Schools, maker clubs and hobbyists want to learn how a computer-controlled machine works by building one and then using it. They need a kit for an XY pen plotter. The buyer screws it together at a table with hex keys, a screwdriver and a spanner, without soldering. It then draws from a computer, with an ordinary pen, on loose sheets of paper.

Pens differ in thickness and paper is never quite flat, so the pen must follow the sheet and be quick to change. Beginners will drive the machine to its limits. Neither axis may run on past the end of its travel, even when a sensor lead has come off. Between drawings the plotter goes into a shallow cupboard with its pen taken out and its cables tucked in.

The parts must also bolt to the construction sets that these buyers own, which use M4 screws and holes on an 8 mm grid.

| Target or limit | Value |
|---|---|
| Volume | 2,000 kits a year |
| Cost of parts, without the wall adapter | at most 150 US dollars a kit |
| Drawing area | at least 280 × 350 mm |
| Drawing speed | 50 mm/s |
| Smallest commanded step | at most 0.1 mm |
| Pen | up to 10 mm thick, 30 g |
| Pen lift off the paper | at least 5 mm |
| Size, pen out and cables tucked in | at most 620 × 620 × 140 mm |
| Mass with wall adapter | at most 4 kg |
| Supply | 12 V, 24 W wall adapter, 5.5 × 2.1 mm plug; USB for data |
| Duty | 4 hours at a stretch in a room of up to 30 °C |

**Design reasoning**

## What drawing asks of the axes

I estimate the moving parts at 1.5 kg. Reaching 50 mm/s within 1 mm takes 0.05²/(2 × 0.001) = 1.25 m/s², or 1.9 N. Bush seals and belts add drag. The harder case is a motor that stalls against an end of travel, so the load path must take its full force.

## Keep the sheet still

| Question | Chosen | Rejected |
|---|---|---|
| What moves in Y | A gantry over paper on the table, between four legs | A moving bed: 350 mm of bed travelling 350 mm sweeps 700 mm, over the 620 limit |
| Y drive | One motor, a cross shaft and two belts | One belt on one side: the far rod is 444 mm from the belt but the blocks on each rod only 64 apart, so 1 N of drag on the far rod gives 6.9 N of side load. Two motors: a second motor and driver to pay for |
| X motor | Hung below its bracket, shaft tip at 136 mm | Standing above the belt: over 175 mm high |
| Pen lift | A hinged lever | A vertical slide: it moves the tip straight, but needs another pair of guides |

## Rods that set the drawing plane

All four rods are 8 × 496 mm and carry sealed ball bushes. In Y the end beams stand 496 mm apart and the gantry's shoes are 96 mm long, which leaves 400 mm between solid stops.

The X motor hangs outside the right-hand Y rod, so that rod carries about 11 N. With its ends free to tilt it sags 11 × 496³/(48 × 205,000 × 201) = 0.7 mm. A 6 mm rod would sag 2.1 mm, nearly all that the pen can follow.

## One motor, two belts, a 4 mm shaft

An 18-tooth MXL pulley moves the belt 36.6 mm a turn. A full motor step is then 0.18 mm, too coarse, so the drivers run sixteenth steps of 0.011 mm. At 50 mm/s the motor turns at 82 rpm, so no reducer is needed.

The motor holds 0.4 N m at 1.7 A. At the driver's 1.2 A and a pitch radius of 5.82 mm that is 48 N at the belt. I count on half, 24 N, in motion.

- **Cross shaft:** the far belt is 464 mm from the near one. With 12 N on it the shaft winds up by 70 N mm × 464/(77,000 × 25) = 0.017 rad, or 0.1 mm at the belt.
- **X idler shaft:** its pulley overhangs the upper bearing by 28 mm. Two belt runs at 48 N give 96 × 28.4/6.24 = 440 N/mm². Stainless 303 would yield, so this shaft is hardened 420, which yields only above 1,000. The X motor's own 4 mm shaft takes 48 N plus the belt's preload, 20.5 mm from the motor's face; its maker must confirm that load before release.
- **Bushes:** each is rated at 274 N, against 11 N of weight on the worst rod. The X belt runs 33.5 mm above its rods and so tips the carriage's two bushes; how they take that is to be tested.

## Stopping where the paper ends

Four roller microswitches mark the ends, wired normally closed, so a lost lead reads as an end of travel. On Y the shoes meet the corner brackets 1.3 mm after the nominal click, before the switch lever bottoms. The X switches sit in slotted plates and are set to click 310 mm apart.

With nothing solid behind the X switches a stalled motor would press one with 48 N. Two collars on the front X rod therefore catch the carriage 0.5 mm after each click, before the lever bottoms; five sheets of paper between collar and block set that gap. A collar's M3 screw, turned to 0.5 N m, presses with 0.5/(0.2 × 0.003) = 833 N and holds 2 × 0.1 × 833 = 167 N by friction. The pen passes too close to the rear rod for collars there, so a stop pushes 34 mm to one side of the belt. How the carriage takes that is to be tested with the motor stalled against it.

## A pen that follows the sheet

The lever pivots 56 mm above the tip and 40 mm beside it. A rubber band presses the pen down and a 9 g servo lifts it. A 30° turn raises the 15 mm horn's tip by 4.6 mm, about 32 mm from the pivot, so the pen rises about 6 mm.

The servo's gear cover stands 1.6 mm under the level lever, 26.5 mm from the pivot. The tip can therefore sink 1.6 × 40/26.5 = 2.4 mm, less 0.1 for its swing, to follow sag and paper. A wave washer takes up the pivot's end play.

Two M4 studs 16 mm apart hold the clamp. A 10 mm pen has 1 mm free on each side, and its two nuts are reached from behind. Slackening them frees the pen; how quick that is has to be timed.

## Two profiles make fifteen beams and a clamp

| Pieces | Material | Process, and what it asks |
|---|---|---|
| Beams, pen clamp, pen lever | aluminium 6063-T6 | Extruded, sawn, drilled, anodised; constant section |
| U, angle and motor brackets | aluminium 6063-T6 | Sawn from channel and angle; holes start 1.5 to 3 mm from the inner corners, too near for a bend |
| Slide blocks | aluminium 6063-T6 | Extruded, bored and grooved for the bush |
| Plates (four are the legs), links, belt connectors | aluminium 5052-H32 | Stamped; 24,000 a year |
| Controller, switch and servo plates | acrylic, 3 mm | Laser cut; no tools for three outlines |
| Rods | hardened shaft steel, chromed | Sawn, ends tapped |
| Cross, rear and pivot shafts | stainless 303 | Turned |
| X idler shaft | stainless 420 | Turned, hardened, ground |
| Collars | steel 11SMnPb30 | Turned, nickel-plated |
| Boards | FR4 | Placed and soldered |
| Driver covers | FR4, 1.6 mm | Routed |

A kit takes 1.9 m of the 8 × 24 mm profile and 1.0 m of the 24 mm square one, or 3.8 and 2.0 km a year, which carries the dies. Hollow sections also serve the mass limit: a solid end beam weighs 0.78 kg against 0.32, and two would put the kit over 4 kg. Ribs in the slots let an M4 screw bite anywhere along them.

Motors, servo, switches, bearings, bushes, pulleys, belts and the coupling are bought.

## Boards, heat and the leads to the carriage

A drive that limits current with resistors would draw 12 V × 1.2 A × 4 phases = 58 W. Chopper drivers take only what the coils and chips lose. I estimate 2.8 W in each chip and 35 K/W through a soft pad into the beam: 128 °C in a 30 °C room, against a limit of 150. That would burn a pupil's finger, so a slotted cover stands 4 mm over each driver, which lets air through but no finger. How hot the chip runs under it, and how hot the cover and the board's edges get, has to be tested.

The controller stands upright in front. Two 500 mm leads loop to the carriage and are tied only to each other. As drawn, their loop hangs 3 mm above the table within the drawing area, and nothing holds the sheet. The leads need a support, and the sheet tape or clips, before release. The signal leads come with their plugs fitted and the switches' leads soldered on; the motors' wires go into screw terminals.

## Putting it together, and getting back in

1. Join side beams and Y rods to the rear beam, slide on the blocks, and close the frame with the front beam. Add the legs.
2. Build the gantry on its blocks, with the X rods between its cheeks and the two stop collars on the front one.
3. Fit corner brackets, pulleys and shafts. The cross shaft is fed in from the left through its pulleys and collars.
4. Square the gantry, pull the Y belts tight and clamp them. Add the motors.
5. Screw on the deck and the pen head, set the stop collars, clamp the X belt, then fit the boards and plug in.

There is no tensioner. A slack belt is pulled tight again at its clamp.

## Check against the brief

| Target | Verdict |
|---|---|
| Cost | Not costed: the parts have to be priced before release. Served by the single Y motor, the shared profiles, the hinged lever and the tool-free acrylic plates |
| Area 280 × 350 | Met: 310 in X, and 395.8 in Y with both switches clicking early |
| 50 mm/s | To be tested: 24 N against 1.9 N plus drag |
| Step 0.1 | Met: 0.011 commanded |
| Pen 10 mm, 30 g | Met for thickness: 2.8 mm clear of the rear rod. 30 g asks at most 0.3 × 40 × 15/32 = 6 N mm of the servo's 50; the band's pull adds to it and has to be measured |
| Lift 5 | Met: 6.3 − 0.7 = 5.6 where the rod sags most |
| 620 × 620 × 140 | Plan met at 610 × 573. Height missed: 158 at the servo's adapter board, and the belt anchor alone reaches 146.5. Bolting the legs on by their second row of holes brings the anchor to 146.5 − 8 = 138.5 and leaves 2 mm under the controller plate; the servo's board, then at 150, must also move lower on the carriage. Its new place and the leads' new ways have still to be worked out: the X driver's plug would end 15 mm above the table, and its lead has to turn in below that |
| 4 kg | To be weighed: I estimate 3.67 kg and about 0.2 kg for the adapter, which leaves 0.13 kg |
| 12 V, 24 W | To be tested with both motors and the servo working; the 5.5 × 2.1 mm and USB sockets are on the controller |
| 4 hours at 30 °C | To be tested |
| M4 on an 8 mm grid | Met: plates and brackets at 8 mm, beams at 16, except that the side beams' holes near the legs lie 0.5 mm off the grid, and that every second hole round a shaft bearing is off it too |
| Lost sensor lead | Met in the wiring: it reads as an end of travel. That the controller then stops the axis is to be tested |

Weak spots that stay open; whether the first two will do must be asked of the buyer:

- The tip moves 56/40 = 1.4 mm sideways for each millimetre of height, so rod sag can bow a long line by about 1 mm.
- The Y belts dip 5.2 mm to pass under the gantry. I estimate up to 0.7 mm of error at the very ends.
- The X stops hold by friction and stand where the buyer sets them; trials with beginners must show that they get it right.
- The carriage leads have 24 mm to spare at the rear corners; if they tug there, longer ones are needed.
- The Y switches hang on short tapping screws in acrylic; if it cracks in a test, the plate must be aluminium.
- The corner screws bear on 1.2 mm walls, and the tightening torque these stand is still to be worked out.

The model that follows does not yet have the lower height; it needs it before release.

design.py (build123d, millimetres) builds the pieces and their assembly, and ends with product, the parts list, where each made piece names the folder of its shop programs. Its other words: bodies: what moves as one, the first standing still; joins: how the copies of a body hold; joints: a tree, each at 0 in the pose drawn; stops: copies that meet at the end of a range; couples: gears, screws, belts and cables; followers: pushed along until they touch; springs: their two ends; cables: drawn only; order: each copy with the way it comes from, and how far; show: about six seconds of the product at work; bends: pressed aside as the other moves; yearly: how many are made in a year; spec: the ratings, loads, sizes and flows of such a product; drives: what moves each axis; tools: tool points with their payload. Part 1 of 3:

FILE: design.py
"""XY pen plotter kit: belt-driven gantry and carriage on ball bushes, with a servo pen lift."""

import math
from collections import defaultdict

from build123d import *


# ---------------------------------------------------------------- the parts system
GRID = 8                      # hole pitch in plates and brackets
BEAM_PITCH = 2 * GRID         # hole pitch along a beam
HOLE = 4.1                    # grid hole for M4
M4, M3 = 4, 3
M4_PITCH, M3_PITCH = 0.7, 0.5
M4_CORE = M4 - M4_PITCH
NUT_H = 3.2
WIDE, THIN = 24, 8            # beam sections: 24 x 24, 8 x 24 and 8 x 8
WALL = 1.2                    # wall of the extrusions
EDGE_R = 0.5
SLOT_W, SLOT_D = M4_CORE, 6.5  # between the ribs, which take an M4 screw anywhere along the slot
RIB_H = 0.45
CELL_IN, CELL_OUT = SLOT_W / 2 + RIB_H + WALL, WIDE / 2 - WALL
PORT_D, PORT_OPENING = 3, 1.5  # a screw port, drilled and tapped at the ends; the cell's narrow side beyond it is filled
CORE_D, CORE_WALL = 7, 2.5    # middle bore of the square beam, and the floor of its slots
END_THREAD = GRID             # into the first grid hole
END_BEAM_L, SIDE_BEAM_L = 504, 496
END_BEAM_HOLES = [side * x for side in (-1, 1) for x in (8, 72, 88, *range(152, 249, BEAM_PITCH))]
LEG_Y = 231.5                 # half a millimetre off the grid, so that the corner screws clear the legs' screws
SIDE_BEAM_HOLES = [-16, 0, 16] + [side * x for side in (-1, 1) for x in (96, 112, 128, LEG_Y - 3 * GRID, LEG_Y - GRID, LEG_Y + GRID)]
DECK_L, GANTRY_L, POST_L, TIE_L, CLAMP_L, LEVER_L = 112, 96, 80, 48, 16, 76  # at the right X stop the lever still clears the Y block
LEVER_SLOT_D, LEVER_HOLES = 6.8, [-2 * BEAM_PITCH, -BEAM_PITCH, 0]
LEVER_THREADS = [BEAM_PITCH, 2 * BEAM_PITCH]  # the pen clamp's screws stand fast in them as studs

SHEET = 2                     # plates, links and small brackets
PLATE_L, PLATE_R = 48, 2
SQUARE_HOLES = [(x * GRID, y * GRID) for x, y in ((-1, -1), (0, -1), (1, -1), (1, 0), (1, 1), (0, 1), (-1, 1), (-1, 0))]  # round an opening
LINK_L, LINK_W = 23, 8
CONNECTOR_T = 3
WINDOW_L, WINDOW_W = 7, 8     # along and across the belt
U_W, U_H, U_AXIS, U_R, U_BORE = 28, 26, 14, 2.5, 8
U_BASE = 2.4                  # keeps the X idler's lower screw off the belt connector
ANGLE_LEG, ANGLE_HOLES = 26.5, (6.5, 14.5, 22.5)  # from the outer corner
ANGLE_FOOT, ANGLE_FOOT_HOLES = 29, (9, 17, 25)  # they put the upright in line with the X belt
BRACKET_T, BRACKET_W, BRACKET_LONG, BRACKET_SHORT, BRACKET_AXIS, BRACKET_R = 3, 42, 62, 28, 40, 3
BRACKET_FOOT_HOLES, BRACKET_FACE_HOLES = (8, 16, 24), (8, 16)  # rows, from the outer corner
BRACKET_BORE = 22.1           # NEMA 17 pilot
M3_CLEAR, M3_SINK = 3.4, 6.8
ACRYLIC = 3
SPACER_D, SPACER_T = 7, 2

# ---------------------------------------------------------------- guides and drive
ROD_D, ROD_L, ROD_THREAD, ROD_CHAMFER = 8, SIDE_BEAM_L, 9, 0.5
BLOCK_W, BLOCK_L, BLOCK_AXIS, BLOCK_WING, BLOCK_H = 32, 30, 11, 18, 22
BLOCK_CREST, BLOCK_CREST_FOOT = 10, 16
BLOCK_ACROSS, BLOCK_ALONG, BLOCK_THREAD = 24, 16, 9
BUSH_D, BUSH_L = 15, 24       # LM8UU seat, H7
GROOVE_D, GROOVE_W = 15.7, 1.1  # DIN 472 15 x 1
LEAD_IN = 0.3
SHAFT_D, SHAFT_FLAT = 4, 0.4
JOURNAL_D = SHAFT_D - 0.01    # g6, slides through the bearings
CROSS_SHAFT_L, IDLER_SHAFT_L, FLAT_SHAFT_L, PIVOT_L = 512, 80, 56, 39
PIVOT_THREAD = 17
BEARING_D, BEARING_W, BEARING_FLANGE_D, BEARING_FLANGE = 8, 3, 9.2, 0.6  # MF84
BEARING_SEAT = BEARING_D - 0.01  # MF84 seat, N7
BALL_D, BALL_CIRCLE = 1.2, 6
COLLAR_D, COLLAR_W, COLLAR_BORE = 10, 5, 4.03
COLLAR_NOSE_D, COLLAR_NOSE = 5.2, 0.2  # bears on the inner ring only
COLLAR_SCREW = (COLLAR_W + COLLAR_NOSE) / 2
STOP_D, STOP_W, STOP_BORE = 18, 6, ROD_D + 0.03  # X stop; it bears on the block round the bush's seat
SET_SCREW_L = 5
BELT_PITCH, BELT_W, TEETH = 2.032, 6.6, 18  # MXL
BELT_BACK, BELT_LAND, BELT_TIP = 0.38, 0.25, 0.76  # from the pitch line
BELT_T = BELT_BACK + BELT_TIP
BELT_CLAMPED = BELT_T - 0.35  # squeezed in its clamp
PITCH_R = TEETH * BELT_PITCH / (2 * math.pi)
PULLEY_D, PULLEY_FACE, PULLEY_FLANGE, PULLEY_HUB = 15, 7.5, 1, 6
PULLEY_SCREW = (PULLEY_FACE + PULLEY_HUB) / 2
COUPLING_D, COUPLING_L, COUPLING_SCREW = 16, 23, 3.2
COUPLING_HUB, COUPLING_RELIEF = 7, 5.5  # between the hubs the bore is wider, so that the helix clears the motor's shaft
MOTOR_S, MOTOR_L, MOTOR_CAP, MOTOR_HOLES, MOTOR_PILOT, MOTOR_SHAFT = 42.3, 40, 8.5, 31, 22, 22  # NEMA 17
STACK_L = MOTOR_L - 2 * MOTOR_CAP
STATOR_BORE, STATOR_ROOM, POLE_W = 26, 35.5, 3.5
MOTOR_BEARING_D, MOTOR_BEARING_W, MOTOR_BEARINGS = 13, 5, (-3, -35.5)
MOTOR_LEAD_Y, MOTOR_LEAD_Z = -MOTOR_S / 2 - 4, -34.5

# ---------------------------------------------------------------- switches, servo, pen
SWITCH_L, SWITCH_H, SWITCH_T, SWITCH_FOOT, SWITCH_HOLES = 19.8, 10.2, 6.5, 2.9, 9.5
SWITCH_HINGE, SWITCH_REACH, SWITCH_RISE, SWITCH_SLOPE, ROLLER_D = (-8.6, 7.6), 16, 3.4, 12.5, 4.8
SWITCH_TABS, SWITCH_TAB_L, SWITCH_PLUNGER = (-8, 0.8, 8), 6.4, -2.5
SWITCH_CLICK = 14.8           # roller's crest above the holes as it switches
SWITCH_SCATTER, SWITCH_OVERTRAVEL = 0.8, 0.5  # of the click from switch to switch; past the latest click
SWITCH_STOPPED = SWITCH_CLICK - SWITCH_SCATTER - SWITCH_OVERTRAVEL  # the crest at a solid stop of Y, whose switches can't be set
SWITCH_PLATE_L, SWITCH_SLOTS, SWITCH_PILOT = 40, (5, 13), 1.9
SWITCH_AT = 31.5              # middle of both pairs of switch holes, from the slotted end
SWITCH_BACK = SWITCH_STOPPED - WIDE / 2  # of the lengthwise pair: the gantry meets its solid stop before the lever bottoms
SWITCH_OFFSET = 4             # of the crosswise pair: the roller meets the middle of a shoe's side
M2_CLEAR = 2.2
SERVO_L, SERVO_W, SERVO_EARS, SERVO_EAR_T, SERVO_HOLES = 22.8, 12.2, 32.3, 2.5, 27.8
SERVO_UP, SERVO_DOWN, SERVO_BOSS_H, SERVO_OFFSET = 6.8, 15.9, 4, 5.3
HORN_L, HORN_TIP_R, HORN_T, HORN_TOP = 15, 1.6, 1.5, 15
PEN_D, PEN_L, PEN_NOSE, PAPER = 9, 145, 18, 0.1
BAND_D = 1.4
WAVE_ID, WAVE_OD, WAVE_T = 4.2, 8, 0.1
WAVE_FREE, WAVE_H = 0.8, 0.6  # set with the collar and a feeler, it presses the pen lever with 10 N

# ---------------------------------------------------------------- boards
PCB = 1.6
DRIVER_PCB = 2                # it overhangs its rivets and bears the motor plug
CONTROLLER_W, CONTROLLER_H, BOARD_R = 58, 80, 3
CONTROLLER_HOLES = [(x, y) for x in (-GRID, GRID) for y in (-26, 22)]
PORT_ROWS = (16.5, 2, -12.5, -27)
JACK_AT, USB_AT, POWER_AT, OUTLET_AT = (2.5, 40), (-14, 40), (20.5, 35), (0, -40)
SPARE_AT = [(10.6, 36.5), (12, -36)]  # two-way sockets: a battery's inlet and a 5 V outlet
JACK_PIN = 13.2               # the DC socket's rear tag, from its mouth
MODULE_W, MODULE_L = 24, 51
DRIVER_HOLES = [(-GRID, -6), (GRID, -6)]
CHIP_Y = 8.5
PAD_S = 10                    # a soft pad under each driver's chip leads its heat into the beam
COVER_Y, COVER_L, COVER_SPACERS = 3, 30, 2  # over the chip, from the driver's socket to its terminal; the gap lets air through but no finger
COVER_RISE = COVER_SPACERS * SPACER_T + PCB
ADAPTER_HOLES = [(x, y) for x in (-GRID, GRID) for y in (-GRID, 0, GRID)]
WAFER_AT = [(-5.5, 20.5), (5.5, 20.5)]
TERMINAL_Y, TERMINAL_PITCH, TERMINAL_L, TERMINAL_AXIS = 18.5, 3.81, 23, 4.5
RJ_W, RJ_L, RJ_H, RJ_AXIS, RJ_DEEP, RJ_PLUG_L = 12.2, 13, 15.8, 10, 10, 13  # 6P6C modular socket
RJ_PEG, RJ_PEGS = 2.3, [(-5, 5), (5, 5)]
WAFER_W, WAFER_T, WAFER_H, WAFER_PITCH, WAFER_PLUG_H = 10, 5.8, 7, 2.5, 12   # XH, three ways
SPARE_W, SPARE_T, SPARE_H, SPARE_PITCH = 5.9, 4.5, 6, 2                       # PH, two ways
CARRIER_W, CARRIER_H, CARRIER_CORNER = 88, 104, 10
RIVETS = {"Push rivet": 5.2, "Long push rivet": 8.6, "Cover rivet": 5.2 + COVER_RISE, "Long cover rivet": 6.5 + COVER_RISE}  # the middle of each one's range of grip
RIVET_RANGE, RIVET_BARB = 1.8, 0.45
RJ_CABLE = 4
MOTOR_WIRE, SIGNAL_WIRE, SERVO_WIRE = 1.4, 1.3, 1.1

# ---------------------------------------------------------------- where things stand
FOOT_D, FOOT_T, FOOT_STUCK, FOOT_FLARE = 24, 2, 2, 7
FRAME_Z = FOOT_T + PLATE_L - GRID               # underside of the frame
SLOT_Z, FRAME_TOP = FRAME_Z + WIDE / 2, FRAME_Z + WIDE
END_Y = (SIDE_BEAM_L + WIDE) / 2
FRONT = -END_Y - WIDE / 2
SIDE_X = (END_BEAM_L - THIN) / 2
Y_ROD_X, Y_ROD_Z = SIDE_X - 2 * BEAM_PITCH, SLOT_Z + GRID
SHAFT_Z = FRAME_TOP + U_AXIS
U_X = {-1: -235, 1: 230}                        # 3 and 8 from the ends of the beams
CROSS_SHAFT_X, COUPLING_X = 1, 251
Y_SWITCH_X = 166                                # slotted end of the switch plate
MOUNT_X, MOUNT_Y = 257, -END_Y - GRID           # middle of the Y motor's beam
MOUNT_TOP = FRAME_Z - SHEET
MOUNT_SCREWS = (MOUNT_X - 3 * BEAM_PITCH, MOUNT_X - BEAM_PITCH)
Y_BRACKET_X = MOUNT_X + 3 * GRID
CARRIER_X, CARRIER_Z, CONTROLLER_RISE = 85, SLOT_Z + GRID, 2
CARRIER_SCREW = CARRIER_W / 2 - GRID / 2
FRONT_ADAPTER_X, X_DRIVER_X = 144, 176

GANTRY_Y, CARRIAGE_X = 105, -20
GANTRY_X = GRID - BLOCK_ACROSS / 2              # one row of the beams' holes meets one row of the blocks'
SHOE_Z = Y_ROD_Z + BLOCK_AXIS
TIE_Y = 32
X_ROD_Y, X_ROD_Z = 40, SHOE_Z + THIN + WIDE - GRID / 2
CHEEK_Z = X_ROD_Z - GRID
CHEEK_OUT = ROD_L / 2 + THIN
Y_BELT_X = {side: GANTRY_X + side * (Y_ROD_X + BEAM_PITCH) for side in (-1, 1)}
X_MOTOR_X, X_IDLER_X = GANTRY_X + CHEEK_OUT + BRACKET_AXIS, GANTRY_X - CHEEK_OUT - U_AXIS
X_BRACKET_Z = X_ROD_Z + BEAM_PITCH
DECK_Y, DECK_Z = 4, X_ROD_Z + BLOCK_AXIS        # the carriage's sizes count from its middle
DECK_TOP = DECK_Z + THIN
ANCHOR_Y = DECK_Y - ANGLE_FOOT_HOLES[0]
X_BELT_Z = DECK_TOP + ANGLE_HOLES[1]
POST_FRONT, POST_BACK = DECK_Y - THIN / 2, DECK_Y + THIN / 2
X_SWITCH_Z = DECK_Z - 2 * BEAM_PITCH
X_TRAVEL = 310                                  # from click to click; the plates are set for it in their slots
X_SWITCH_X = Y_ROD_X - WIDE / 2 - X_TRAVEL / 2 - SWITCH_CLICK - SWITCH_AT
PIVOT_X, PIVOT_Z = -GRID, DECK_Z - GRID - 3 * BEAM_PITCH
LEVER_FRONT = POST_BACK + NUT_H + 2 * SPACER_T  # a pen of 12 clears the rear rod
LEVER_BACK = LEVER_FRONT + THIN
PEN_X, PEN_Y = PIVOT_X + 5 * GRID, LEVER_BACK + PEN_D / 2
BAND_X, BAND_SCREW = PIVOT_X - BEAM_PITCH, BEAM_PITCH  # the screw stands one pitch behind the deck's middle
HOOK_L, HOOK_GAP = 20, 3.5                      # the band's screw in the lever, and the room under its head
HOOK_Y = LEVER_BACK + NUT_H + BAND_D / 2
SERVO_X, SERVO_Z = 18.5, PIVOT_Z - 15           # its output; the gear cover leaves the lever room to sink as the pen follows the paper
SERVO_PLATE_X, SERVO_PLATE_Z = (3, 28), (SERVO_Z - 13, X_SWITCH_Z + 14)
HORN_ANGLE = math.degrees(math.asin((PIVOT_Z - THIN / 2 - HORN_TIP_R - SERVO_Z) / HORN_L))
Y_STROKE = END_Y - WIDE / 2 - GANTRY_L / 2      # the shoes meet the U brackets
X_STROKE = X_TRAVEL / 2 + SWITCH_OVERTRAVEL     # the front block meets a stop collar, set to its own switch's click

# Screws in the end beams' slots, along x: in the top, bottom and front slot. Each goes on through the slot's floor, which is tapped there
Y_SWITCH_SCREWS = [Y_SWITCH_X + u for u in SWITCH_SLOTS]
END_BEAM_TOP = sorted([x + d for x in U_X.values() for d in (-GRID, GRID)] + Y_SWITCH_SCREWS)
END_BEAM_BOTTOM = list(MOUNT_SCREWS)
END_BEAM_FRONT = [CARRIER_X - CARRIER_SCREW, CARRIER_X + CARRIER_SCREW]

RIGHT, LEFT, BACK, FORE, UP, DOWN = (Vector(v) for v in ((1, 0, 0), (-1, 0, 0), (0, 1, 0), (0, -1, 0), (0, 0, 1), (0, 0, -1)))
ON_FLOOR = (Align.CENTER, Align.CENTER, Align.MIN)
HANGING = (Align.CENTER, Align.CENTER, Align.MAX)
FROM_MOUTH = (Align.CENTER, Align.MIN, Align.MIN)


# ================================================================ beams
def stations(length):
    """Hole places along a short beam, from its middle."""
    return [x - length / 2 for x in range(GRID, length, BEAM_PITCH)]


def screw_slot(face, depth):
    """Open toward +y at y = face. The ribs of its two walls lie half a pitch apart, like the two sides of a thread."""
    flank = RIB_H * math.tan(math.radians(30))
    left, right = [[(side * (SLOT_W / 2 + rise), face - (k + lead) * M4_PITCH + along)
                    for k in range(int((depth - flank) / M4_PITCH - lead) + 1) for rise, along in ((0, flank), (RIB_H, 0), (0, -flank))]
                   for side, lead in ((-1, 1), (1, 1.5))]
    with BuildSketch() as slot:
        Polygon((-SLOT_W / 2, face), *left, (-SLOT_W / 2, face - depth), (SLOT_W / 2, face - depth), *right[::-1], (SLOT_W / 2, face), align=None)
    return slot.sketch


def flat_section():
    """8 x 24: a screw slot between two cells, each with a round port for an end screw."""
    slot = screw_slot(THIN / 2, SLOT_D)
    with BuildSketch(Plane.YZ) as section:
        RectangleRounded(WIDE, THIN, EDGE_R)
        add(slot, mode=Mode.SUBTRACT)
        with GridLocations(CELL_IN + GRID, 0, 2, 1):
            RectangleRounded(GRID - CELL_IN, THIN - 2 * WALL, EDGE_R, mode=Mode.SUBTRACT)
        with GridLocations(2 * GRID, 0, 2, 1):
            Circle(M4 / 2 + WALL)
            Circle(PORT_D / 2, mode=Mode.SUBTRACT)
        with GridLocations(2 * GRID - M4, 0, 2, 1):
            Rectangle(M4, PORT_OPENING, mode=Mode.SUBTRACT)
        fillet([v for v in section.vertices() if GRID - M4 / 2 < abs(v.X) < GRID and abs(v.Y) > M4 / 2], EDGE_R)
    return section.sketch


def square_section():
    """24 x 24: four screw slots and four corner cells round a bored core."""
    slot = screw_slot(WIDE / 2, WIDE / 2 - CORE_D / 2 - CORE_WALL)
    web = WIDE / 2 - SLOT_D
    with BuildSketch(Plane.YZ) as section:
        RectangleRounded(WIDE, WIDE, EDGE_R)
        Circle(CORE_D / 2, mode=Mode.SUBTRACT)
        with PolarLocations(0, 4):
            add(slot, mode=Mode.SUBTRACT)
            Polygon((CELL_IN, web), (web, CELL_IN), (CELL_OUT, CELL_IN), (CELL_OUT, CELL_OUT), (CELL_IN, CELL_OUT), align=None, mode=Mode.SUBTRACT)
    return section.sketch


def flat_beam(length, holes, slot_screws=()):
    """Along x, the slot on top."""
    with BuildPart() as beam:
        extrude(flat_section(), amount=length / 2, both=True)
        with Locations(*[(x, y, THIN / 2) for x in holes for y in (-GRID, GRID)]):
            Hole(HOLE / 2, THIN)
        for end in (LEFT, RIGHT):
            with Locations(Plane(end * length / 2, BACK, end)):
                with GridLocations(2 * GRID, 0, 2, 1):
                    Hole(M4 / 2, END_THREAD)
        for x in slot_screws:
            with Locations((x, 0, THIN / 2)):
                Hole(M4 / 2, THIN)
    return beam.part


def make_end_beam():
    with BuildPart() as beam:
        extrude(square_section(), amount=END_BEAM_L / 2, both=True)
        with Locations(Plane.XZ.offset(WIDE / 2)):
            with Locations(*[(x, z) for x in END_BEAM_HOLES for z in (-GRID, GRID)]):
                Hole(HOLE / 2, WIDE)
        for face, screws in ((UP, END_BEAM_TOP), (DOWN, END_BEAM_BOTTOM), (FORE, END_BEAM_FRONT)):
            with Locations(Plane(face * WIDE / 2, RIGHT, face)):
                with Locations(*[(x, 0) for x in screws]):
                    Hole(M4 / 2, WIDE / 2)
    return beam.part


def make_side_beam():
    return flat_beam(SIDE_BEAM_L, SIDE_BEAM_HOLES)


def make_beam_112():
    return flat_beam(DECK_L, stations(DECK_L), [BAND_SCREW])


def make_beam_96():
    return flat_beam(GANTRY_L, stations(GANTRY_L))


def make_beam_80():
    return flat_beam(POST_L, stations(POST_L))


def make_beam_48():
    return flat_beam(TIE_L, stations(TIE_L))


def make_pen_clamp():
    with BuildPart() as clamp:
        extrude(flat_section(), amount=CLAMP_L / 2, both=True)
        with GridLocations(0, 2 * GRID, 1, 2):
            Hole(HOLE / 2)
    return clamp.part


def lever_section():
    slot = screw_slot(THIN / 2, LEVER_SLOT_D)
    with BuildSketch(Plane.YZ) as section:
        RectangleRounded(THIN, THIN, EDGE_R)
        add(slot, mode=Mode.SUBTRACT)
    return section.sketch


def make_pen_lever():
    with BuildPart() as lever:
        extrude(lever_section(), amount=LEVER_L / 2, both=True)
        with Locations(Plane.XZ):
            with Locations(*[(x, 0) for x in LEVER_HOLES]):
                Hole(HOLE / 2)
            with Locations(*[(x, 0) for x in LEVER_THREADS]):
                Hole(M4 / 2)
    return lever.part


# ================================================================ brackets and plates
def u_section():
    with BuildSketch(Plane.XZ) as section:
        with Locations((0, U_H / 2)):
            Rectangle(U_W, U_H)
        fillet(section.vertices().group_by(Axis.Y)[0], U_R)
        fillet(section.vertices().group_by(Axis.Y)[-1], EDGE_R)
        with Locations((0, U_H / 2 + U_BASE)):
            Rectangle(U_W - 2 * SHEET, U_H, mode=Mode.SUBTRACT)
    return section.sketch


def make_u_bracket():
    with BuildPart() as bracket:
        extrude(u_section(), amount=WIDE / 2, both=True)
        with Locations((0, 0, U_BASE)):
            Hole(U_BORE / 2, U_BASE)
            with Locations(*SQUARE_HOLES):
                Hole(HOLE / 2, U_BASE)
        for side in (LEFT, RIGHT):
            with Locations(Plane(side * U_W / 2 + UP * U_AXIS, BACK, side)):
                CounterSinkHole(BEARING_SEAT / 2, BEARING_D / 2 + LEAD_IN, SHEET, 90)
                with PolarLocations(GRID, 8):
                    Hole(HOLE / 2, SHEET)
    return bracket.part


def angle_section(foot, upright, thickness):
    """The outer corner on the x axis, the foot toward +y."""
    with BuildSketch(Plane.YZ) as section:
        Polygon((0, 0), (foot, 0), (foot, thickness), (thickness, thickness), (thickness, upright), (0, upright), align=None)
        fillet(section.vertices().sort_by_distance((0, 0, 0))[0], EDGE_R)
    return section.sketch


def make_angle_bracket():
    with BuildPart() as bracket:
        extrude(angle_section(ANGLE_FOOT, ANGLE_LEG, SHEET), amount=WIDE / 2, both=True)
        for face, rows in ((Plane.XY.offset(SHEET), ANGLE_FOOT_HOLES), (Plane.XZ, ANGLE_HOLES)):
            with Locations(face):
                with Locations(*[(x, row) for x in (-GRID, 0, GRID) for row in rows]):
                    Hole(HOLE / 2, SHEET)
    return bracket.part


def make_motor_bracket():
    with BuildPart() as bracket:
        extrude(angle_section(BRACKET_SHORT, BRACKET_LONG, BRACKET_T), amount=BRACKET_W / 2, both=True)
        fillet(bracket.edges().filter_by(Axis.Y).group_by(Axis.Z)[-1], BRACKET_R)
        with Locations(*[(0, row, BRACKET_T) for row in BRACKET_FOOT_HOLES]):
            with GridLocations(GRID, 0, 5, 1):
                Hole(HOLE / 2, BRACKET_T)
        with Locations(Plane.XZ):
            with Locations(*[(0, row) for row in BRACKET_FACE_HOLES]):
                with GridLocations(GRID, 0, 5, 1):
                    Hole(HOLE / 2, BRACKET_T)
            with Locations((0, BRACKET_AXIS)):
                Hole(BRACKET_BORE / 2, BRACKET_T)
                with GridLocations(MOTOR_HOLES, MOTOR_HOLES, 2, 2):
                    CounterSinkHole(M3_CLEAR / 2, M3_SINK / 2, BRACKET_T, 90)
    return bracket.part


def make_plate():
    with BuildPart() as plate:
        with BuildSketch():
            RectangleRounded(WIDE, PLATE_L, PLATE_R)
            with GridLocations(GRID, GRID, 3, 6):
                Circle(HOLE / 2, mode=Mode.SUBTRACT)
        extrude(amount=SHEET)
    return plate.part


def make_link():
    with BuildPart() as link:
        with BuildSketch():
            RectangleRounded(LINK_W, LINK_L, PLATE_R)
            with GridLocations(0, GRID, 1, 3):
                Circle(HOLE / 2, mode=Mode.SUBTRACT)
        extrude(amount=SHEET)
    return link.part


def make_belt_connector():
    """The belt runs along x."""
    with BuildPart() as connector:
        with BuildSketch():
            RectangleRounded(WIDE, WIDE, PLATE_R)
            RectangleRounded(WINDOW_L, WINDOW_W, EDGE_R, mode=Mode.SUBTRACT)
            with Locations(*SQUARE_HOLES):
                Circle(HOLE / 2, mode=Mode.SUBTRACT)
        extrude(amount=CONNECTOR_T)
    return connector.part


def make_controller_plate():
    columns, rows = int(CARRIER_SCREW) // GRID, (CARRIER_H - GRID) // 2 // GRID
    border = [(i * GRID, j * GRID) for i in range(-columns, columns + 1) for j in range(-rows, rows + 1)
              if (abs(i) == columns or abs(j) >= rows - 1) and abs(i) + abs(j) < columns + rows]
    with BuildPart() as plate:
        with BuildSketch() as outline:
            Rectangle(CARRIER_W, CARRIER_H)
            chamfer(outline.vertices(), CARRIER_CORNER)
            fillet(outline.vertices(), 2 * PLATE_R)
            with Locations(*border, *[(x, y + CONTROLLER_RISE) for x, y in CONTROLLER_HOLES]):
                Circle(HOLE / 2, mode=Mode.SUBTRACT)
        extrude(amount=ACRYLIC)
    return plate.part


SWITCH_PILOTS = [(SWITCH_AT + d * SWITCH_HOLES / 2, SWITCH_BACK) for d in (-1, 1)]
SWITCH_BOLTS = [(SWITCH_AT, SWITCH_OFFSET + d * SWITCH_HOLES / 2) for d in (-1, 1)]


def make_switch_plate():
    """From the slotted end along x; it takes a switch lengthwise on tapping screws, or crosswise on through screws."""
    with BuildPart() as plate:
        with BuildSketch():
            with Locations((SWITCH_PLATE_L / 2, 0)):
                RectangleRounded(SWITCH_PLATE_L, WIDE, PLATE_R)
            with Locations(*[(sum(SWITCH_SLOTS) / 2, y) for y in (-GRID, 0, GRID)]):
                SlotCenterToCenter(SWITCH_SLOTS[1] - SWITCH_SLOTS[0], HOLE, mode=Mode.SUBTRACT)
        extrude(amount=ACRYLIC)
        with Locations(*SWITCH_PILOTS):
            Hole(SWITCH_PILOT / 2)
        with Locations(*SWITCH_BOLTS):
            Hole(M2_CLEAR / 2)
    return plate.part


def make_servo_plate():
    """x as on the carriage, y its height above the table."""
    (left, right), (low, high) = SERVO_PLATE_X, SERVO_PLATE_Z
    with BuildPart() as plate:
        with BuildSketch():
            with Locations(((left + right) / 2, (low + high) / 2)):
                RectangleRounded(right - left, high - low, PLATE_R)
            with Locations((SERVO_X, SERVO_Z + SERVO_OFFSET)):  # window of a 9 g servo
                Rectangle(SERVO_W + 0.4, SERVO_L + 0.4, mode=Mode.SUBTRACT)
                SlotCenterToCenter(SERVO_HOLES, M2_CLEAR, rotation=90, mode=Mode.SUBTRACT)
            with Locations((GRID, X_SWITCH_Z - GRID), (GRID, X_SWITCH_Z + GRID)):
                Circle(HOLE / 2, mode=Mode.SUBTRACT)
        extrude(amount=ACRYLIC)
    return plate.part


# ================================================================ guides and shafts
def block_section():
    """The seat on z = 0, the rod along y below it."""
    half = [(BLOCK_W / 2, 0), (BLOCK_W / 2, -BLOCK_WING), (BLOCK_CREST_FOOT / 2, -BLOCK_WING), (BLOCK_CREST / 2, -BLOCK_H)]
    with BuildSketch(Plane.XZ) as section:
        Polygon(*[(-x, z) for x, z in half], *half[::-1], align=None)
        fillet(section.vertices(), 2 * EDGE_R)
    return section.sketch


def make_slide_block():
    with BuildPart() as block:
        extrude(block_section(), amount=BLOCK_L / 2, both=True)
        for end in (FORE, BACK):
            with Locations(Plane(end * BLOCK_L / 2 + DOWN * BLOCK_AXIS, RIGHT, end)):
                CounterSinkHole(BUSH_D / 2, BUSH_D / 2 + LEAD_IN, BLOCK_L / 2, 90)
            with Locations(Plane(end * BUSH_L / 2 + DOWN * BLOCK_AXIS, RIGHT, end)):
                Cylinder(GROOVE_D / 2, GROOVE_W, align=ON_FLOOR, mode=Mode.SUBTRACT)
        with GridLocations(BLOCK_ACROSS, BLOCK_ALONG, 2, 2):
            Hole(M4_CORE / 2, BLOCK_H)
            Hole(M4 / 2, BLOCK_THREAD)
    return block.part


ROD_DRILL = 12


def make_rod():
    with BuildPart() as rod:
        Cylinder(ROD_D / 2, ROD_L)
        chamfer(rod.edges().filter_by(GeomType.CIRCLE), ROD_CHAMFER)
        for end in (UP, DOWN):
            with Locations(Plane(end * ROD_L / 2, RIGHT, end)):
                Hole(M4_CORE / 2, ROD_DRILL)
                Hole(M4 / 2, ROD_THREAD)
    return rod.part


def shaft(length, flat=0, d=JOURNAL_D):
    with BuildPart() as bar:
        Cylinder(d / 2, length)
        chamfer(bar.edges().filter_by(GeomType.CIRCLE), LEAD_IN)
        if flat:
            with Locations((SHAFT_D - flat, 0, 0)):
                Box(SHAFT_D, SHAFT_D, length, mode=Mode.SUBTRACT)
    return bar.part


def make_cross_shaft():
    return shaft(CROSS_SHAFT_L)


def make_idler_shaft():
    return shaft(IDLER_SHAFT_L)


def make_flatted_shaft():
    return shaft(FLAT_SHAFT_L, SHAFT_FLAT)


def make_pivot_shaft():
    """M4 on the upper end."""
    return shaft(PIVOT_L, d=M4)


def make_collar():
    """The nose on z = 0, the set screw toward +x."""
    with BuildPart() as collar:
        with Locations((0, 0, COLLAR_NOSE)):
            Cylinder(COLLAR_D / 2, COLLAR_W - COLLAR_NOSE, align=ON_FLOOR)
        chamfer(collar.edges().filter_by(GeomType.CIRCLE), LEAD_IN)
        Cylinder(COLLAR_NOSE_D / 2, COLLAR_NOSE, align=ON_FLOOR)
        with Locations((0, 0, COLLAR_W)):
            CounterSinkHole(COLLAR_BORE / 2, COLLAR_BORE / 2 + LEAD_IN, COLLAR_W, 90)
        with Locations(Plane((COLLAR_D / 2, 0, COLLAR_SCREW), BACK, RIGHT)):
            Hole(M3 / 2, COLLAR_D / 2)
    return collar.part


def make_stop_collar():
    """One face on z = 0, the set screw toward +x."""
    with BuildPart() as stop:
        Cylinder(STOP_D / 2, STOP_W, align=ON_FLOOR)
        chamfer(stop.edges().filter_by(GeomType.CIRCLE), LEAD_IN)
        Hole(STOP_BORE / 2)
        with Locations(Plane((STOP_D / 2, 0, STOP_W / 2), BACK, RIGHT)):
            Hole(M3 / 2, STOP_D / 2)
    return stop.part


# ================================================================ boards, bare
# Each socket's mouth on its board: x, y, and the turn that takes -y to the way it faces
PORTS = {n + 1: (CONTROLLER_W / 2, y, 90) for n, y in enumerate(PORT_ROWS)} | {8 - n: (-CONTROLLER_W / 2, y, -90) for n, y in enumerate(PORT_ROWS)}
MODULE_PORT = (0, -MODULE_L / 2, 0)


def board(width, height, holes, ports, slots=(), thickness=PCB):
    with BuildPart() as laminate:
        with BuildSketch():
            RectangleRounded(width, height, BOARD_R)
            with Locations(*holes):
                Circle(HOLE / 2, mode=Mode.SUBTRACT)
            with Locations(*[Location((x, y), turn) for x, y, turn in ports]):
                with Locations(*RJ_PEGS):
                    Circle(RJ_PEG / 2, mode=Mode.SUBTRACT)
            for x, y, turn in slots:
                with Locations((x, y)):
                    SlotOverall(3, 1, rotation=turn, mode=Mode.SUBTRACT)
        extrude(amount=thickness)
    return laminate.part


def make_controller_board():
    x, y = JACK_AT[0], JACK_AT[1] - JACK_PIN
    return board(CONTROLLER_W, CONTROLLER_H, CONTROLLER_HOLES, PORTS.values(), [(x, y, 0), (x, y + 6, 0), (x - 4.7, y + 3, 90)])  # tags of the DC socket


def make_driver_board():
    return board(MODULE_W, MODULE_L, DRIVER_HOLES, [MODULE_PORT], thickness=DRIVER_PCB)


def make_driver_cover():
    """x and y as on its board; the slots over the chip let warm air out."""
    with BuildPart() as cover:
        with BuildSketch():
            with Locations((0, COVER_Y)):
                RectangleRounded(MODULE_W, COVER_L, PLATE_R)
            with Locations(*DRIVER_HOLES):
                Circle(HOLE / 2, mode=Mode.SUBTRACT)
            with Locations(*[(0, CHIP_Y + y) for y in (-6, -2, 2, 6)]):
                SlotOverall(16, 2, mode=Mode.SUBTRACT)
        extrude(amount=PCB)
    return cover.part


def make_adapter_board():
    return board(MODULE_W, MODULE_L, ADAPTER_HOLES, [MODULE_PORT])


# ================================================================ bought: bearings and drive parts
def make_ball_bush():
    with BuildPart() as bush:
        Cylinder(BUSH_D / 2 - 0.005, BUSH_L)
        chamfer(bush.edges().filter_by(GeomType.CIRCLE), LEAD_IN)
        with Locations((0, 0, -8.2), (0, 0, 8.2)):  # ring grooves
            Cylinder(BUSH_D, GROOVE_W, mode=Mode.SUBTRACT)
            Cylinder(14.3 / 2, GROOVE_W)
        Hole(ROD_D / 2 + 0.02)
    return bush.part


def make_circlip():
    outer = GROOVE_D / 2
    with BuildPart() as ring:
        with BuildSketch():
            Circle(outer)
            with Locations((0, -0.4)):
                Circle(outer - 1.6, mode=Mode.SUBTRACT)
            with Locations((-3.4, -4.9), (3.4, -4.9)):  # lugs
                Circle(1.6)
                Circle(0.7, mode=Mode.SUBTRACT)
            Rectangle(4.2, GROOVE_D, align=(Align.CENTER, Align.MAX), mode=Mode.SUBTRACT)
        extrude(amount=1)
    return ring.part


def make_bearing_outer():
    """The flange stands on z = 0."""
    with BuildPart() as ring:
        Cylinder(BEARING_FLANGE_D / 2, BEARING_FLANGE, align=ON_FLOOR)
        Cylinder(BEARING_D / 2, BEARING_W - BEARING_FLANGE, align=HANGING)
        Hole(COLLAR_NOSE_D / 2 + 0.05)
        with Locations((0, 0, BEARING_FLANGE - BEARING_W / 2)):
            Torus(BALL_CIRCLE / 2, BALL_D / 2 + 0.02, mode=Mode.SUBTRACT)
    return ring.part


def make_bearing_inner():
    """With its balls."""
    with BuildPart() as ring:
        with Locations((0, 0, BEARING_FLANGE)):
            Cylinder(COLLAR_NOSE_D / 2, BEARING_W, align=HANGING)
        with Locations((0, 0, BEARING_FLANGE - BEARING_W / 2)):
            with PolarLocations(BALL_CIRCLE / 2, 9):
                Sphere(BALL_D / 2)
        Hole(SHAFT_D / 2)
    return ring.part


def make_pulley():
    """The middle of the teeth on z = 0, the hub below, its set screws toward +x and +y."""
    crest = PITCH_R - BELT_LAND - 0.02
    with BuildPart() as pulley:
        with BuildSketch():
            Circle(crest)
            with PolarLocations(crest, TEETH):
                Polygon((0.2, 0.72), (-0.62, 0.42), (-0.62, -0.42), (0.2, -0.72), align=None, mode=Mode.SUBTRACT)
        extrude(amount=PULLEY_FACE / 2, both=True)
        with Locations((0, 0, PULLEY_FACE / 2)):
            Cylinder(PULLEY_D / 2, PULLEY_FLANGE, align=ON_FLOOR)
        with Locations((0, 0, -PULLEY_FACE / 2)):
            Cylinder(PULLEY_D / 2, PULLEY_HUB, align=HANGING)
        chamfer([pulley.edges().group_by(Axis.Z)[k][0] for k in (0, -1)], LEAD_IN)
        Hole(COLLAR_BORE / 2)
        for way in (RIGHT, BACK):
            with Locations(Plane(way * PULLEY_D / 2 + DOWN * PULLEY_SCREW, UP, way)):
                Hole(M3 / 2, PULLEY_D / 2)
    return pulley.part


def make_coupling():
    slit, lead, turns = 0.5, 1.9, 4
    start = (COUPLING_L - lead * turns) / 2
    with BuildPart() as cutter:  # one turn of the helical slit
        with BuildLine() as path:
            Helix(lead, lead, COUPLING_D / 2)
        with BuildSketch(Plane.XZ):
            with Locations((COUPLING_D / 2 - 2, 0)):
                Rectangle(COUPLING_D / 2 + 1, slit)
        sweep(path=path.line, is_frenet=True)
    with BuildPart() as coupling:
        Cylinder(COUPLING_D / 2, COUPLING_L, align=ON_FLOOR)
        chamfer(coupling.edges().filter_by(GeomType.CIRCLE), EDGE_R)
        Hole(COLLAR_BORE / 2)
        with Locations((0, 0, COUPLING_L / 2)):
            Cylinder(COUPLING_RELIEF / 2, COUPLING_L - 2 * COUPLING_HUB, mode=Mode.SUBTRACT)
        for turn in range(turns):
            with Locations(Location((0, 0, start + turn * lead), (0, 0, 225))):
                add(cutter.part, mode=Mode.SUBTRACT)
        for z in (COUPLING_SCREW, COUPLING_L - COUPLING_SCREW):
            for way in (RIGHT, BACK):
                with Locations(Plane(way * COUPLING_D / 2 + UP * z, UP, way)):
                    Hole(M3 / 2, COUPLING_D / 2)
    return coupling.part


def belt_outline(turns):
    """A belt with its teeth on the left. Each turn is (x, y, pitch radius): to the left if positive, an end if 0; without ends it is a loop."""
    closed = turns[0][2] != 0
    stretches, turns = len(turns) - (not closed), turns + turns[:2] * closed
    headings = [math.atan2(b[1] - a[1], b[0] - a[0]) - math.asin((b[2] - a[2]) / math.dist(a[:2], b[:2])) for a, b in zip(turns, turns[1:])]
    tooth = ((-0.57, BELT_LAND), (-0.38, BELT_TIP), (0.38, BELT_TIP), (0.57, BELT_LAND))

    def on(turn, heading, depth):
        return Vector(turn[0] + (turn[2] - depth) * math.sin(heading), turn[1] - (turn[2] - depth) * math.cos(heading))

    def teeth(length):
        count = int(length / BELT_PITCH + 0.2)
        return [((k + 0.5) / count + along / length, depth) for k in range(count) for along, depth in tooth] or [(f, BELT_LAND) for f in (0.1, 0.5, 0.9)]

    back, face = [], []
    for k, heading in enumerate(headings[:stretches]):
        a, b = turns[k], turns[k + 1]
        back.append(Edge.make_line(on(a, heading, -BELT_BACK), on(b, heading, -BELT_BACK)))
        face += [on(a, heading, depth) * (1 - f) + on(b, heading, depth) * f for f, depth in teeth((on(b, heading, 0) - on(a, heading, 0)).length)]
        if b[2]:
            wrap = math.copysign(((headings[k + 1] - heading) * math.copysign(1, b[2])) % math.tau, b[2])
            back.append(Edge.make_three_point_arc(*(on(b, heading + wrap * f, -BELT_BACK) for f in (0, 0.5, 1))))
            face += [on(b, heading + wrap * f, depth) for f, depth in teeth(abs(wrap * b[2]))]
    if closed:
        return Face(Wire(back), [Wire.make_polygon(face)])
    face = [back[0] @ 0, on(turns[0], headings[0], BELT_LAND), *face, on(turns[-1], headings[-1], BELT_LAND), back[-1] @ 1]
    return Face(Wire(back + [Edge.make_line(p, q) for p, q in zip(face, face[1:])]))


def belt(turns):
    with BuildPart() as band:
        extrude(belt_outline(turns), amount=BELT_W / 2, both=True)
    return band.part


KINK = 1                               # pitch radius round an edge of the connector's window
END_X = WINDOW_L / 2 - BELT_BACK       # the ends are pulled against the window's sides


def make_y_belt():
    """x along the frame, y up from the pulleys' axes. The upper run dips under the gantry's ties."""
    bend = 5
    dips = [(GANTRY_Y + d * (TIE_Y + WIDE / 2), SHOE_Z + THIN - SHAFT_Z - BELT_BACK + bend, -bend) for d in (1, -1)]
    return belt([(-END_Y, 0, PITCH_R), (END_Y, 0, PITCH_R), *dips])


def make_y_belt_ends():
    """y up from the connector's underside. Each end comes up through the window and folds back over the connector."""
    top, curl = CONNECTOR_T + BELT_BACK, 5
    end = [(20, 20.5, 0), (13, top + curl, curl), (END_X + KINK, top - KINK, -KINK), (END_X - KINK, BELT_BACK + KINK, KINK)]
    return belt([(-x, y, r) for x, y, r in end] + end[::-1])


def make_x_belt():
    """x as on the frame, y from the gantry's middle."""
    return belt([(X_MOTOR_X, 0, PITCH_R), (X_IDLER_X, 0, PITCH_R)])


def make_x_belt_ends():
    """y from the connector's back. Both ends come from behind it, leave through its window and curl to the right."""
    root, curl = -BELT_BACK - KINK, 6
    with BuildPart() as ends:
        add(belt([(13, -14, 0), (END_X + curl, -4.5, -curl), (END_X - KINK, root, KINK), (KINK - END_X, root, KINK), (2 * curl - END_X, -4.5, 2 * curl), (11, -17.5, 0)]))
        Box(2 * WINDOW_L, BELT_LAND, BELT_W, align=(Align.CENTER, Align.MIN, Align.CENTER))
    return ends.part


# ================================================================ bought: stepper motor, its face on z = 0 and its leads toward -y
def motor_outline(corner):
    with BuildSketch() as outline:
        Rectangle(MOTOR_S, MOTOR_S)
        chamfer(outline.vertices(), corner)
        fillet(outline.vertices(), 2)
        with GridLocations(MOTOR_HOLES, MOTOR_HOLES, 2, 2):
            Circle(M3 / 2, mode=Mode.SUBTRACT)
    return outline.sketch


def make_motor_caps():
    with BuildPart() as caps:
        for top in (0, MOTOR_CAP - MOTOR_L):
            extrude(motor_outline(4).moved(Location((0, 0, top))), amount=-MOTOR_CAP)
        Cylinder(MOTOR_PILOT / 2, 2, align=ON_FLOOR)
        with BuildSketch(Plane.XY.offset(-MOTOR_L / 2)):  # room for the coils' ends
            RegularPolygon(STATOR_ROOM / 2 + 1.2, 8, major_radius=False, rotation=22.5)
            Circle(MOTOR_BEARING_D / 2 + 2, mode=Mode.SUBTRACT)
        extrude(amount=STACK_L / 2 + 5, both=True, mode=Mode.SUBTRACT)
        with Locations((0, 0, MOTOR_BEARINGS[0] + MOTOR_BEARING_W / 2)):
            Hole(MOTOR_BEARING_D / 2, MOTOR_BEARINGS[0] - MOTOR_BEARINGS[1] + MOTOR_BEARING_W + 0.5)
        Hole(4)
        with Locations(Plane((0, 0, -MOTOR_L), RIGHT, DOWN)):
            with GridLocations(MOTOR_HOLES, MOTOR_HOLES, 2, 2):
                Hole(3, 2.5)
        with Locations((0, MOTOR_LEAD_Y, MOTOR_LEAD_Z - 3)):
            Box(14, 7, 6, align=FROM_MOUTH, mode=Mode.SUBTRACT)
    return caps.part


def make_motor_stator():
    """Eight poles, each with a toothed shoe."""
    with BuildSketch() as lamination:
        add(motor_outline(6))
        RegularPolygon(STATOR_ROOM / 2, 8, major_radius=False, rotation=22.5, mode=Mode.SUBTRACT)
        Circle(STATOR_BORE / 2 + 1.5)
        with PolarLocations(STATOR_ROOM / 2 - 2, 8):
            Rectangle(5, POLE_W)
        Circle(STATOR_BORE / 2, mode=Mode.SUBTRACT)
        with PolarLocations(STATOR_BORE / 2, 8, 22.5):
            Rectangle(4, 1.4, mode=Mode.SUBTRACT)
        for pole in range(8):
            with PolarLocations(STATOR_BORE / 2, 5, pole * 45 - 14.4, 36):
                Rectangle(1.2, 0.9, mode=Mode.SUBTRACT)
    with BuildPart() as stator:
        extrude(lamination.sketch.moved(Location((0, 0, -MOTOR_CAP))), amount=-STACK_L)
    return stator.part


def make_motor_coils():
    with BuildPart() as coils:
        for pole in range(8):
            with BuildSketch(Plane.YZ.rotated((0, 0, pole * 45)).offset(STATOR_BORE / 2 + 1.6)):
                with Locations((0, -MOTOR_L / 2)):
                    RectangleRounded(POLE_W + 6.5, STACK_L + 7.5, 3.5)
                    Rectangle(POLE_W, STACK_L, mode=Mode.SUBTRACT)
            extrude(amount=(STATOR_ROOM - STATOR_BORE) / 2 - 1.7)
    return coils.part


def make_motor_former():
    """The coil former's two rims, and the socket of the leads."""
    with BuildPart() as former:
        for z, way in ((-MOTOR_CAP, 1), (MOTOR_CAP - MOTOR_L, -1)):
            with BuildSketch(Plane.XY.offset(z)):
                RegularPolygon(STATOR_ROOM / 2 + 1, 8, major_radius=False, rotation=22.5)
                RegularPolygon(STATOR_ROOM / 2, 8, major_radius=False, rotation=22.5, mode=Mode.SUBTRACT)
            extrude(amount=4.5 * way)
        with Locations((0, MOTOR_LEAD_Y, MOTOR_LEAD_Z - 3)):
            Box(13.8, 7, 6, align=FROM_MOUTH)
    return former.part


def make_motor_bearings():
    """Two 624 bearings, and the wave washer behind the rear one."""
    with BuildPart() as bearings:
        with Locations(*[(0, 0, z) for z in MOTOR_BEARINGS]):
            Cylinder(MOTOR_BEARING_D / 2, MOTOR_BEARING_W)
        with Locations((0, 0, MOTOR_BEARINGS[1] - MOTOR_BEARING_W / 2)):
            Cylinder(MOTOR_BEARING_D / 2 - 0.2, 0.5, align=HANGING)
            Hole(5, 0.5)
        Hole(SHAFT_D / 2 + 0.02)
    return bearings.part


def make_motor_screws():
    with BuildPart() as screws:
        with Locations((0, 0, 2.5 - MOTOR_L)):
            with GridLocations(MOTOR_HOLES, MOTOR_HOLES, 2, 2):
                Cylinder(2.75, 2.2, align=HANGING)
                Cylinder(M3 / 2, MOTOR_L - 8.5, align=ON_FLOOR)
        with Locations((0, 0, -MOTOR_L)):
            with GridLocations(MOTOR_HOLES, MOTOR_HOLES, 2, 2):
                Box(3.2, 0.7, 3, mode=Mode.SUBTRACT)
                Box(0.7, 3.2, 3, mode=Mode.SUBTRACT)
    return screws.part

def make_motor_rotor():
    """Two halves of fifty teeth, half a tooth apart, on a magnet; the shaft's flat faces +x."""
    with BuildPart() as rotor:
        with Locations((0, 0, MOTOR_SHAFT)):
            Cylinder(SHAFT_D / 2, MOTOR_SHAFT + MOTOR_L - 2, align=HANGING)
        chamfer(rotor.edges().group_by(Axis.Z)[-1], LEAD_IN)
        with Locations((SHAFT_D - SHAFT_FLAT, 0, MOTOR_SHAFT)):
            Box(SHAFT_D, SHAFT_D, MOTOR_SHAFT - 6, align=HANGING, mode=Mode.SUBTRACT)
        with Locations((0, 0, sum(MOTOR_BEARINGS) / 2)):
            Cylinder(3, MOTOR_BEARINGS[0] - MOTOR_BEARINGS[1] - MOTOR_BEARING_W - 0.1)
        with Locations((0, 0, -MOTOR_L / 2)):
            Cylinder(STATOR_BORE / 2 - 2, 2)
        for way, turn in ((1, 0), (-1, 3.6)):
            with BuildSketch(Plane.XY.offset(way - MOTOR_L / 2)):
                Circle(STATOR_BORE / 2 - 0.15)
                with PolarLocations(STATOR_BORE / 2, 50, turn):
                    Rectangle(1.6, 0.9, mode=Mode.SUBTRACT)
            extrude(amount=way * (STACK_L / 2 - 1.5))
    return rotor.part


# ================================================================ bought: servo, switches, pen
def make_servo_case():
    """The ears' underside on z = 0, the output on the z axis, the long end toward -x."""
    with BuildPart() as case:
        with BuildSketch(Plane.XY.offset(-SERVO_DOWN)):
            with Locations((-SERVO_OFFSET, 0)):
                RectangleRounded(SERVO_L, SERVO_W, 0.6)
        extrude(amount=SERVO_DOWN + SERVO_UP)
        for z in (-2, -11.5):  # seams of lid and floor
            with BuildSketch(Plane.XY.offset(z)):
                with Locations((-SERVO_OFFSET, 0)):
                    Rectangle(SERVO_L + 1, SERVO_W + 1)
                    Rectangle(SERVO_L - 0.5, SERVO_W - 0.5, mode=Mode.SUBTRACT)
            extrude(amount=0.25, mode=Mode.SUBTRACT)
        with BuildSketch():
            with Locations((-SERVO_OFFSET, 0)):
                RectangleRounded(SERVO_EARS, SERVO_W, 1)
                with GridLocations(SERVO_HOLES, 0, 2, 1):
                    Circle(1.1, mode=Mode.SUBTRACT)
        extrude(amount=SERVO_EAR_T)
        with BuildSketch(Plane.XY.offset(SERVO_UP)):  # gear covers
            Circle(5.8)
            with Locations((-6.6, 0)):
                Circle(2.8)
        extrude(amount=SERVO_BOSS_H)
        with Locations((0, 0, SERVO_UP + SERVO_BOSS_H)):
            Hole(2.45, 2.1)
    return case.part


def make_servo_horn():
    """The output with its one-armed horn, along +x."""
    with BuildPart() as horn:
        with Locations((0, 0, SERVO_UP + SERVO_BOSS_H - 2)):
            Cylinder(2.4, 4, align=ON_FLOOR)
        with Locations((0, 0, HORN_TOP)):
            Cylinder(3.5, 3.7, align=HANGING)
            Cylinder(1.8, 1, align=ON_FLOOR)
        with BuildSketch(Plane.XY.offset(HORN_TOP)):
            Polygon((0, -2.7), (HORN_L, -HORN_TIP_R), (HORN_L, HORN_TIP_R), (0, 2.7), align=None)
            with Locations((HORN_L, 0)):
                Circle(HORN_TIP_R)
            with Locations(*[(HORN_L - 2.2 * k, 0) for k in range(5)]):
                Circle(0.5, mode=Mode.SUBTRACT)
        extrude(amount=-HORN_T)
    return horn.part


def make_switch_case():
    """Midway between its holes and its broad sides; the lever at +y, hinged at -x."""
    top = SWITCH_H - SWITCH_FOOT
    with BuildPart() as case:
        with Locations((0, top - SWITCH_H / 2)):
            Box(SWITCH_L, SWITCH_H, SWITCH_T)
        chamfer(case.edges().filter_by(Axis.Z), 0.4)
        with GridLocations(SWITCH_HOLES, 0, 2, 1):
            Hole(2.35 / 2)
        with Locations((SWITCH_PLUNGER, top - 1.4)):
            Box(2.9, 2.8, 2.1, mode=Mode.SUBTRACT)
        with Locations(SWITCH_HINGE):
            Cylinder(0.65, 3.8, mode=Mode.SUBTRACT)
    return case.part


def make_switch_lever():
    under = SWITCH_HINGE[1] + (SWITCH_PLUNGER - SWITCH_HINGE[0]) * math.tan(math.radians(SWITCH_SLOPE))
    with BuildPart() as lever:
        with Locations(Location(SWITCH_HINGE, SWITCH_SLOPE)):
            Cylinder(0.6, 3.6)
            with Locations((SWITCH_REACH / 2, 0)):
                Box(SWITCH_REACH, 0.3, 3.6)
            with Locations(*[(SWITCH_REACH, SWITCH_RISE / 2 + 0.3, z) for z in (-1.65, 1.65)]):
                Box(2, SWITCH_RISE + 0.9, 0.3)
            with Locations((SWITCH_REACH, SWITCH_RISE)):
                Cylinder(ROLLER_D / 2, 3)
                Cylinder(0.6, 4)
        with Locations(Plane((SWITCH_PLUNGER, under - 0.1, 0), RIGHT, BACK)):  # plunger
            Cylinder(1, 2.5, align=HANGING)
    return lever.part


def make_switch_tabs():
    with BuildPart() as tabs:
        with Locations(*[(x, -SWITCH_FOOT - SWITCH_TAB_L / 2) for x in SWITCH_TABS]):
            Box(0.5, SWITCH_TAB_L, 3.2)
        with Locations(Plane((0, 2.2 - SWITCH_FOOT - SWITCH_TAB_L, 0), BACK, RIGHT)):
            Hole(0.8)
    return tabs.part


def make_pen():
    """The tip on z = 0."""
    with BuildPart() as pen:
        with BuildSketch(Plane.XZ):
            Polygon((0, 0), (0.4, 0), (1.2, 4), (PEN_D / 2, PEN_NOSE), (PEN_D / 2, PEN_L - 9), (PEN_D / 2 - 0.6, PEN_L - 9), (PEN_D / 2 - 0.8, PEN_L), (0, PEN_L), align=None)
        revolve(axis=Axis.Z)
    return pen.part


def make_rubber_band():
    """Round the lever's screw, over the anchor's edge and round the deck's screw; x and y from the carriage's middle."""
    r = BAND_D / 2
    wrap, screw, foot, lean = M4 / 2 + r, DECK_Y + BAND_SCREW, DECK_TOP + SHEET + r, 0.5
    legs = [[(BAND_X - d * wrap - lean, HOOK_Y, PIVOT_Z - wrap), (-WIDE / 2 - r, screw + d * (r + 0.3), foot),
             (-M4, screw + d * wrap, foot + NUT_H), (wrap, screw + d * wrap, foot + NUT_H)] for d in (1, -1)]
    with BuildPart() as band:
        with BuildLine() as path:
            FilletPolyline(*legs[0], *legs[1][::-1], radius=BAND_D, close=True)
        for stretch in path.edges():
            with BuildSketch(Plane(stretch @ 0, z_dir=stretch % 0)):
                Circle(r)
            sweep(path=stretch)
    return band.part


def make_foot():
    """A round pad folded round a leg's edge, which runs along y; its rims stand off."""
    inner, outer, bend = SHEET / 2, SHEET / 2 + FOOT_T, FOOT_T + FOOT_STUCK
    rim = FOOT_T * math.sqrt(0.5)
    half = [(outer, 0), (outer, bend + FOOT_T - 2 * rim), (inner + FOOT_FLARE + rim, bend + FOOT_FLARE - rim), (inner + FOOT_FLARE, bend + FOOT_FLARE), (inner, bend), (inner, FOOT_T)]
    with BuildPart() as foot:
        with BuildSketch(Plane.XZ) as fold:
            Polygon(*half, *[(-x, z) for x, z in half[::-1]], align=None)
            fillet(fold.vertices().group_by(Axis.Y)[0], FOOT_T)
        extrude(amount=FOOT_D / 2, both=True)
        Cylinder(FOOT_D / 2 - 0.1, FOOT_D, rotation=(0, 90, 0), mode=Mode.INTERSECT)
    return foot.part


# ================================================================ bought: sockets and plugs, on z = 0 with the mouth on y = 0, facing -y
def make_rj25_socket():
    with BuildPart() as socket:
        Box(RJ_W, RJ_L, RJ_H, align=FROM_MOUTH)
        with Locations(*RJ_PEGS):
            Cylinder(RJ_PEG / 2 - 0.1, PCB + 0.8, align=HANGING)
        with Locations((0, 0, RJ_AXIS - 3.4)):
            Box(9.9, RJ_DEEP, 6.8, align=FROM_MOUTH, mode=Mode.SUBTRACT)
        with Locations((0, 0, RJ_AXIS - 5.4)):  # way in for the latch, over a lip
            Box(6.2, RJ_DEEP, 2, align=FROM_MOUTH, mode=Mode.SUBTRACT)
        with Locations((0, 1.2, RJ_AXIS - 6.2)):
            Box(6.2, RJ_DEEP - 1.2, 1, align=FROM_MOUTH, mode=Mode.SUBTRACT)
    return socket.part


def make_rj25_plug():
    floor = RJ_AXIS - 3.4
    with BuildPart() as plug:
        with Locations((0, RJ_DEEP - RJ_PLUG_L, floor)):
            Box(9.8, RJ_PLUG_L, 6.7, align=FROM_MOUTH)
        with BuildSketch(Plane.YZ):  # latch
            Polygon((RJ_DEEP, floor), (RJ_DEEP - 2.5, floor), (1.25, floor - 1.2), (-3.5, floor - 1.2), (-3.5, floor - 1.9), (1.25, floor - 1.9), (1.25, floor - 2.4), (RJ_DEEP, floor - 0.6), align=None)
        extrude(amount=2.9, both=True)
    return plug.part


def make_wafer():
    """Upright three-way socket, about its middle."""
    with BuildPart() as socket:
        Box(WAFER_W, WAFER_T, WAFER_H, align=ON_FLOOR)
        with Locations((0, 0, 2)):
            Box(WAFER_W - 1.6, WAFER_T - 1.6, WAFER_H, align=ON_FLOOR, mode=Mode.SUBTRACT)
        with Locations(*[(x, WAFER_T / 2, 3) for x in (-WAFER_PITCH, WAFER_PITCH)]):  # keyways
            Box(1.2, 2, WAFER_H, align=ON_FLOOR, mode=Mode.SUBTRACT)
    return socket.part


def make_spare_socket():
    """Upright two-way socket, about its middle."""
    with BuildPart() as socket:
        Box(SPARE_W, SPARE_T, SPARE_H, align=ON_FLOOR)
        with Locations((0, 0, 1.8)):
            Box(SPARE_W - 1, SPARE_T - 1, SPARE_H, align=ON_FLOOR, mode=Mode.SUBTRACT)
            with GridLocations(SPARE_PITCH, 0, 2, 1):  # pins
                Box(0.5, 0.5, 3.4, align=ON_FLOOR)
        with Locations((0, SPARE_T / 2, 2.5)):  # keyway
            Box(1.2, 2, SPARE_H, align=ON_FLOOR, mode=Mode.SUBTRACT)
    return socket.part


def make_wafer_plug():
    with BuildPart() as plug:
        with Locations((0, 0, 2)):
            Box(WAFER_W - 1.6, WAFER_T - 1.56, WAFER_PLUG_H - 2, align=ON_FLOOR)
        with Locations(*[(x, WAFER_T / 2 - 0.6, 3.2) for x in (-WAFER_PITCH, WAFER_PITCH)]):  # keys
            Box(1, 1, WAFER_PLUG_H - 3.2, align=ON_FLOOR)
        with Locations((0, 0, WAFER_PLUG_H)):
            with GridLocations(WAFER_PITCH, 0, 3, 1):
                Box(1.8, 2.4, 3, mode=Mode.SUBTRACT)
    return plug.part
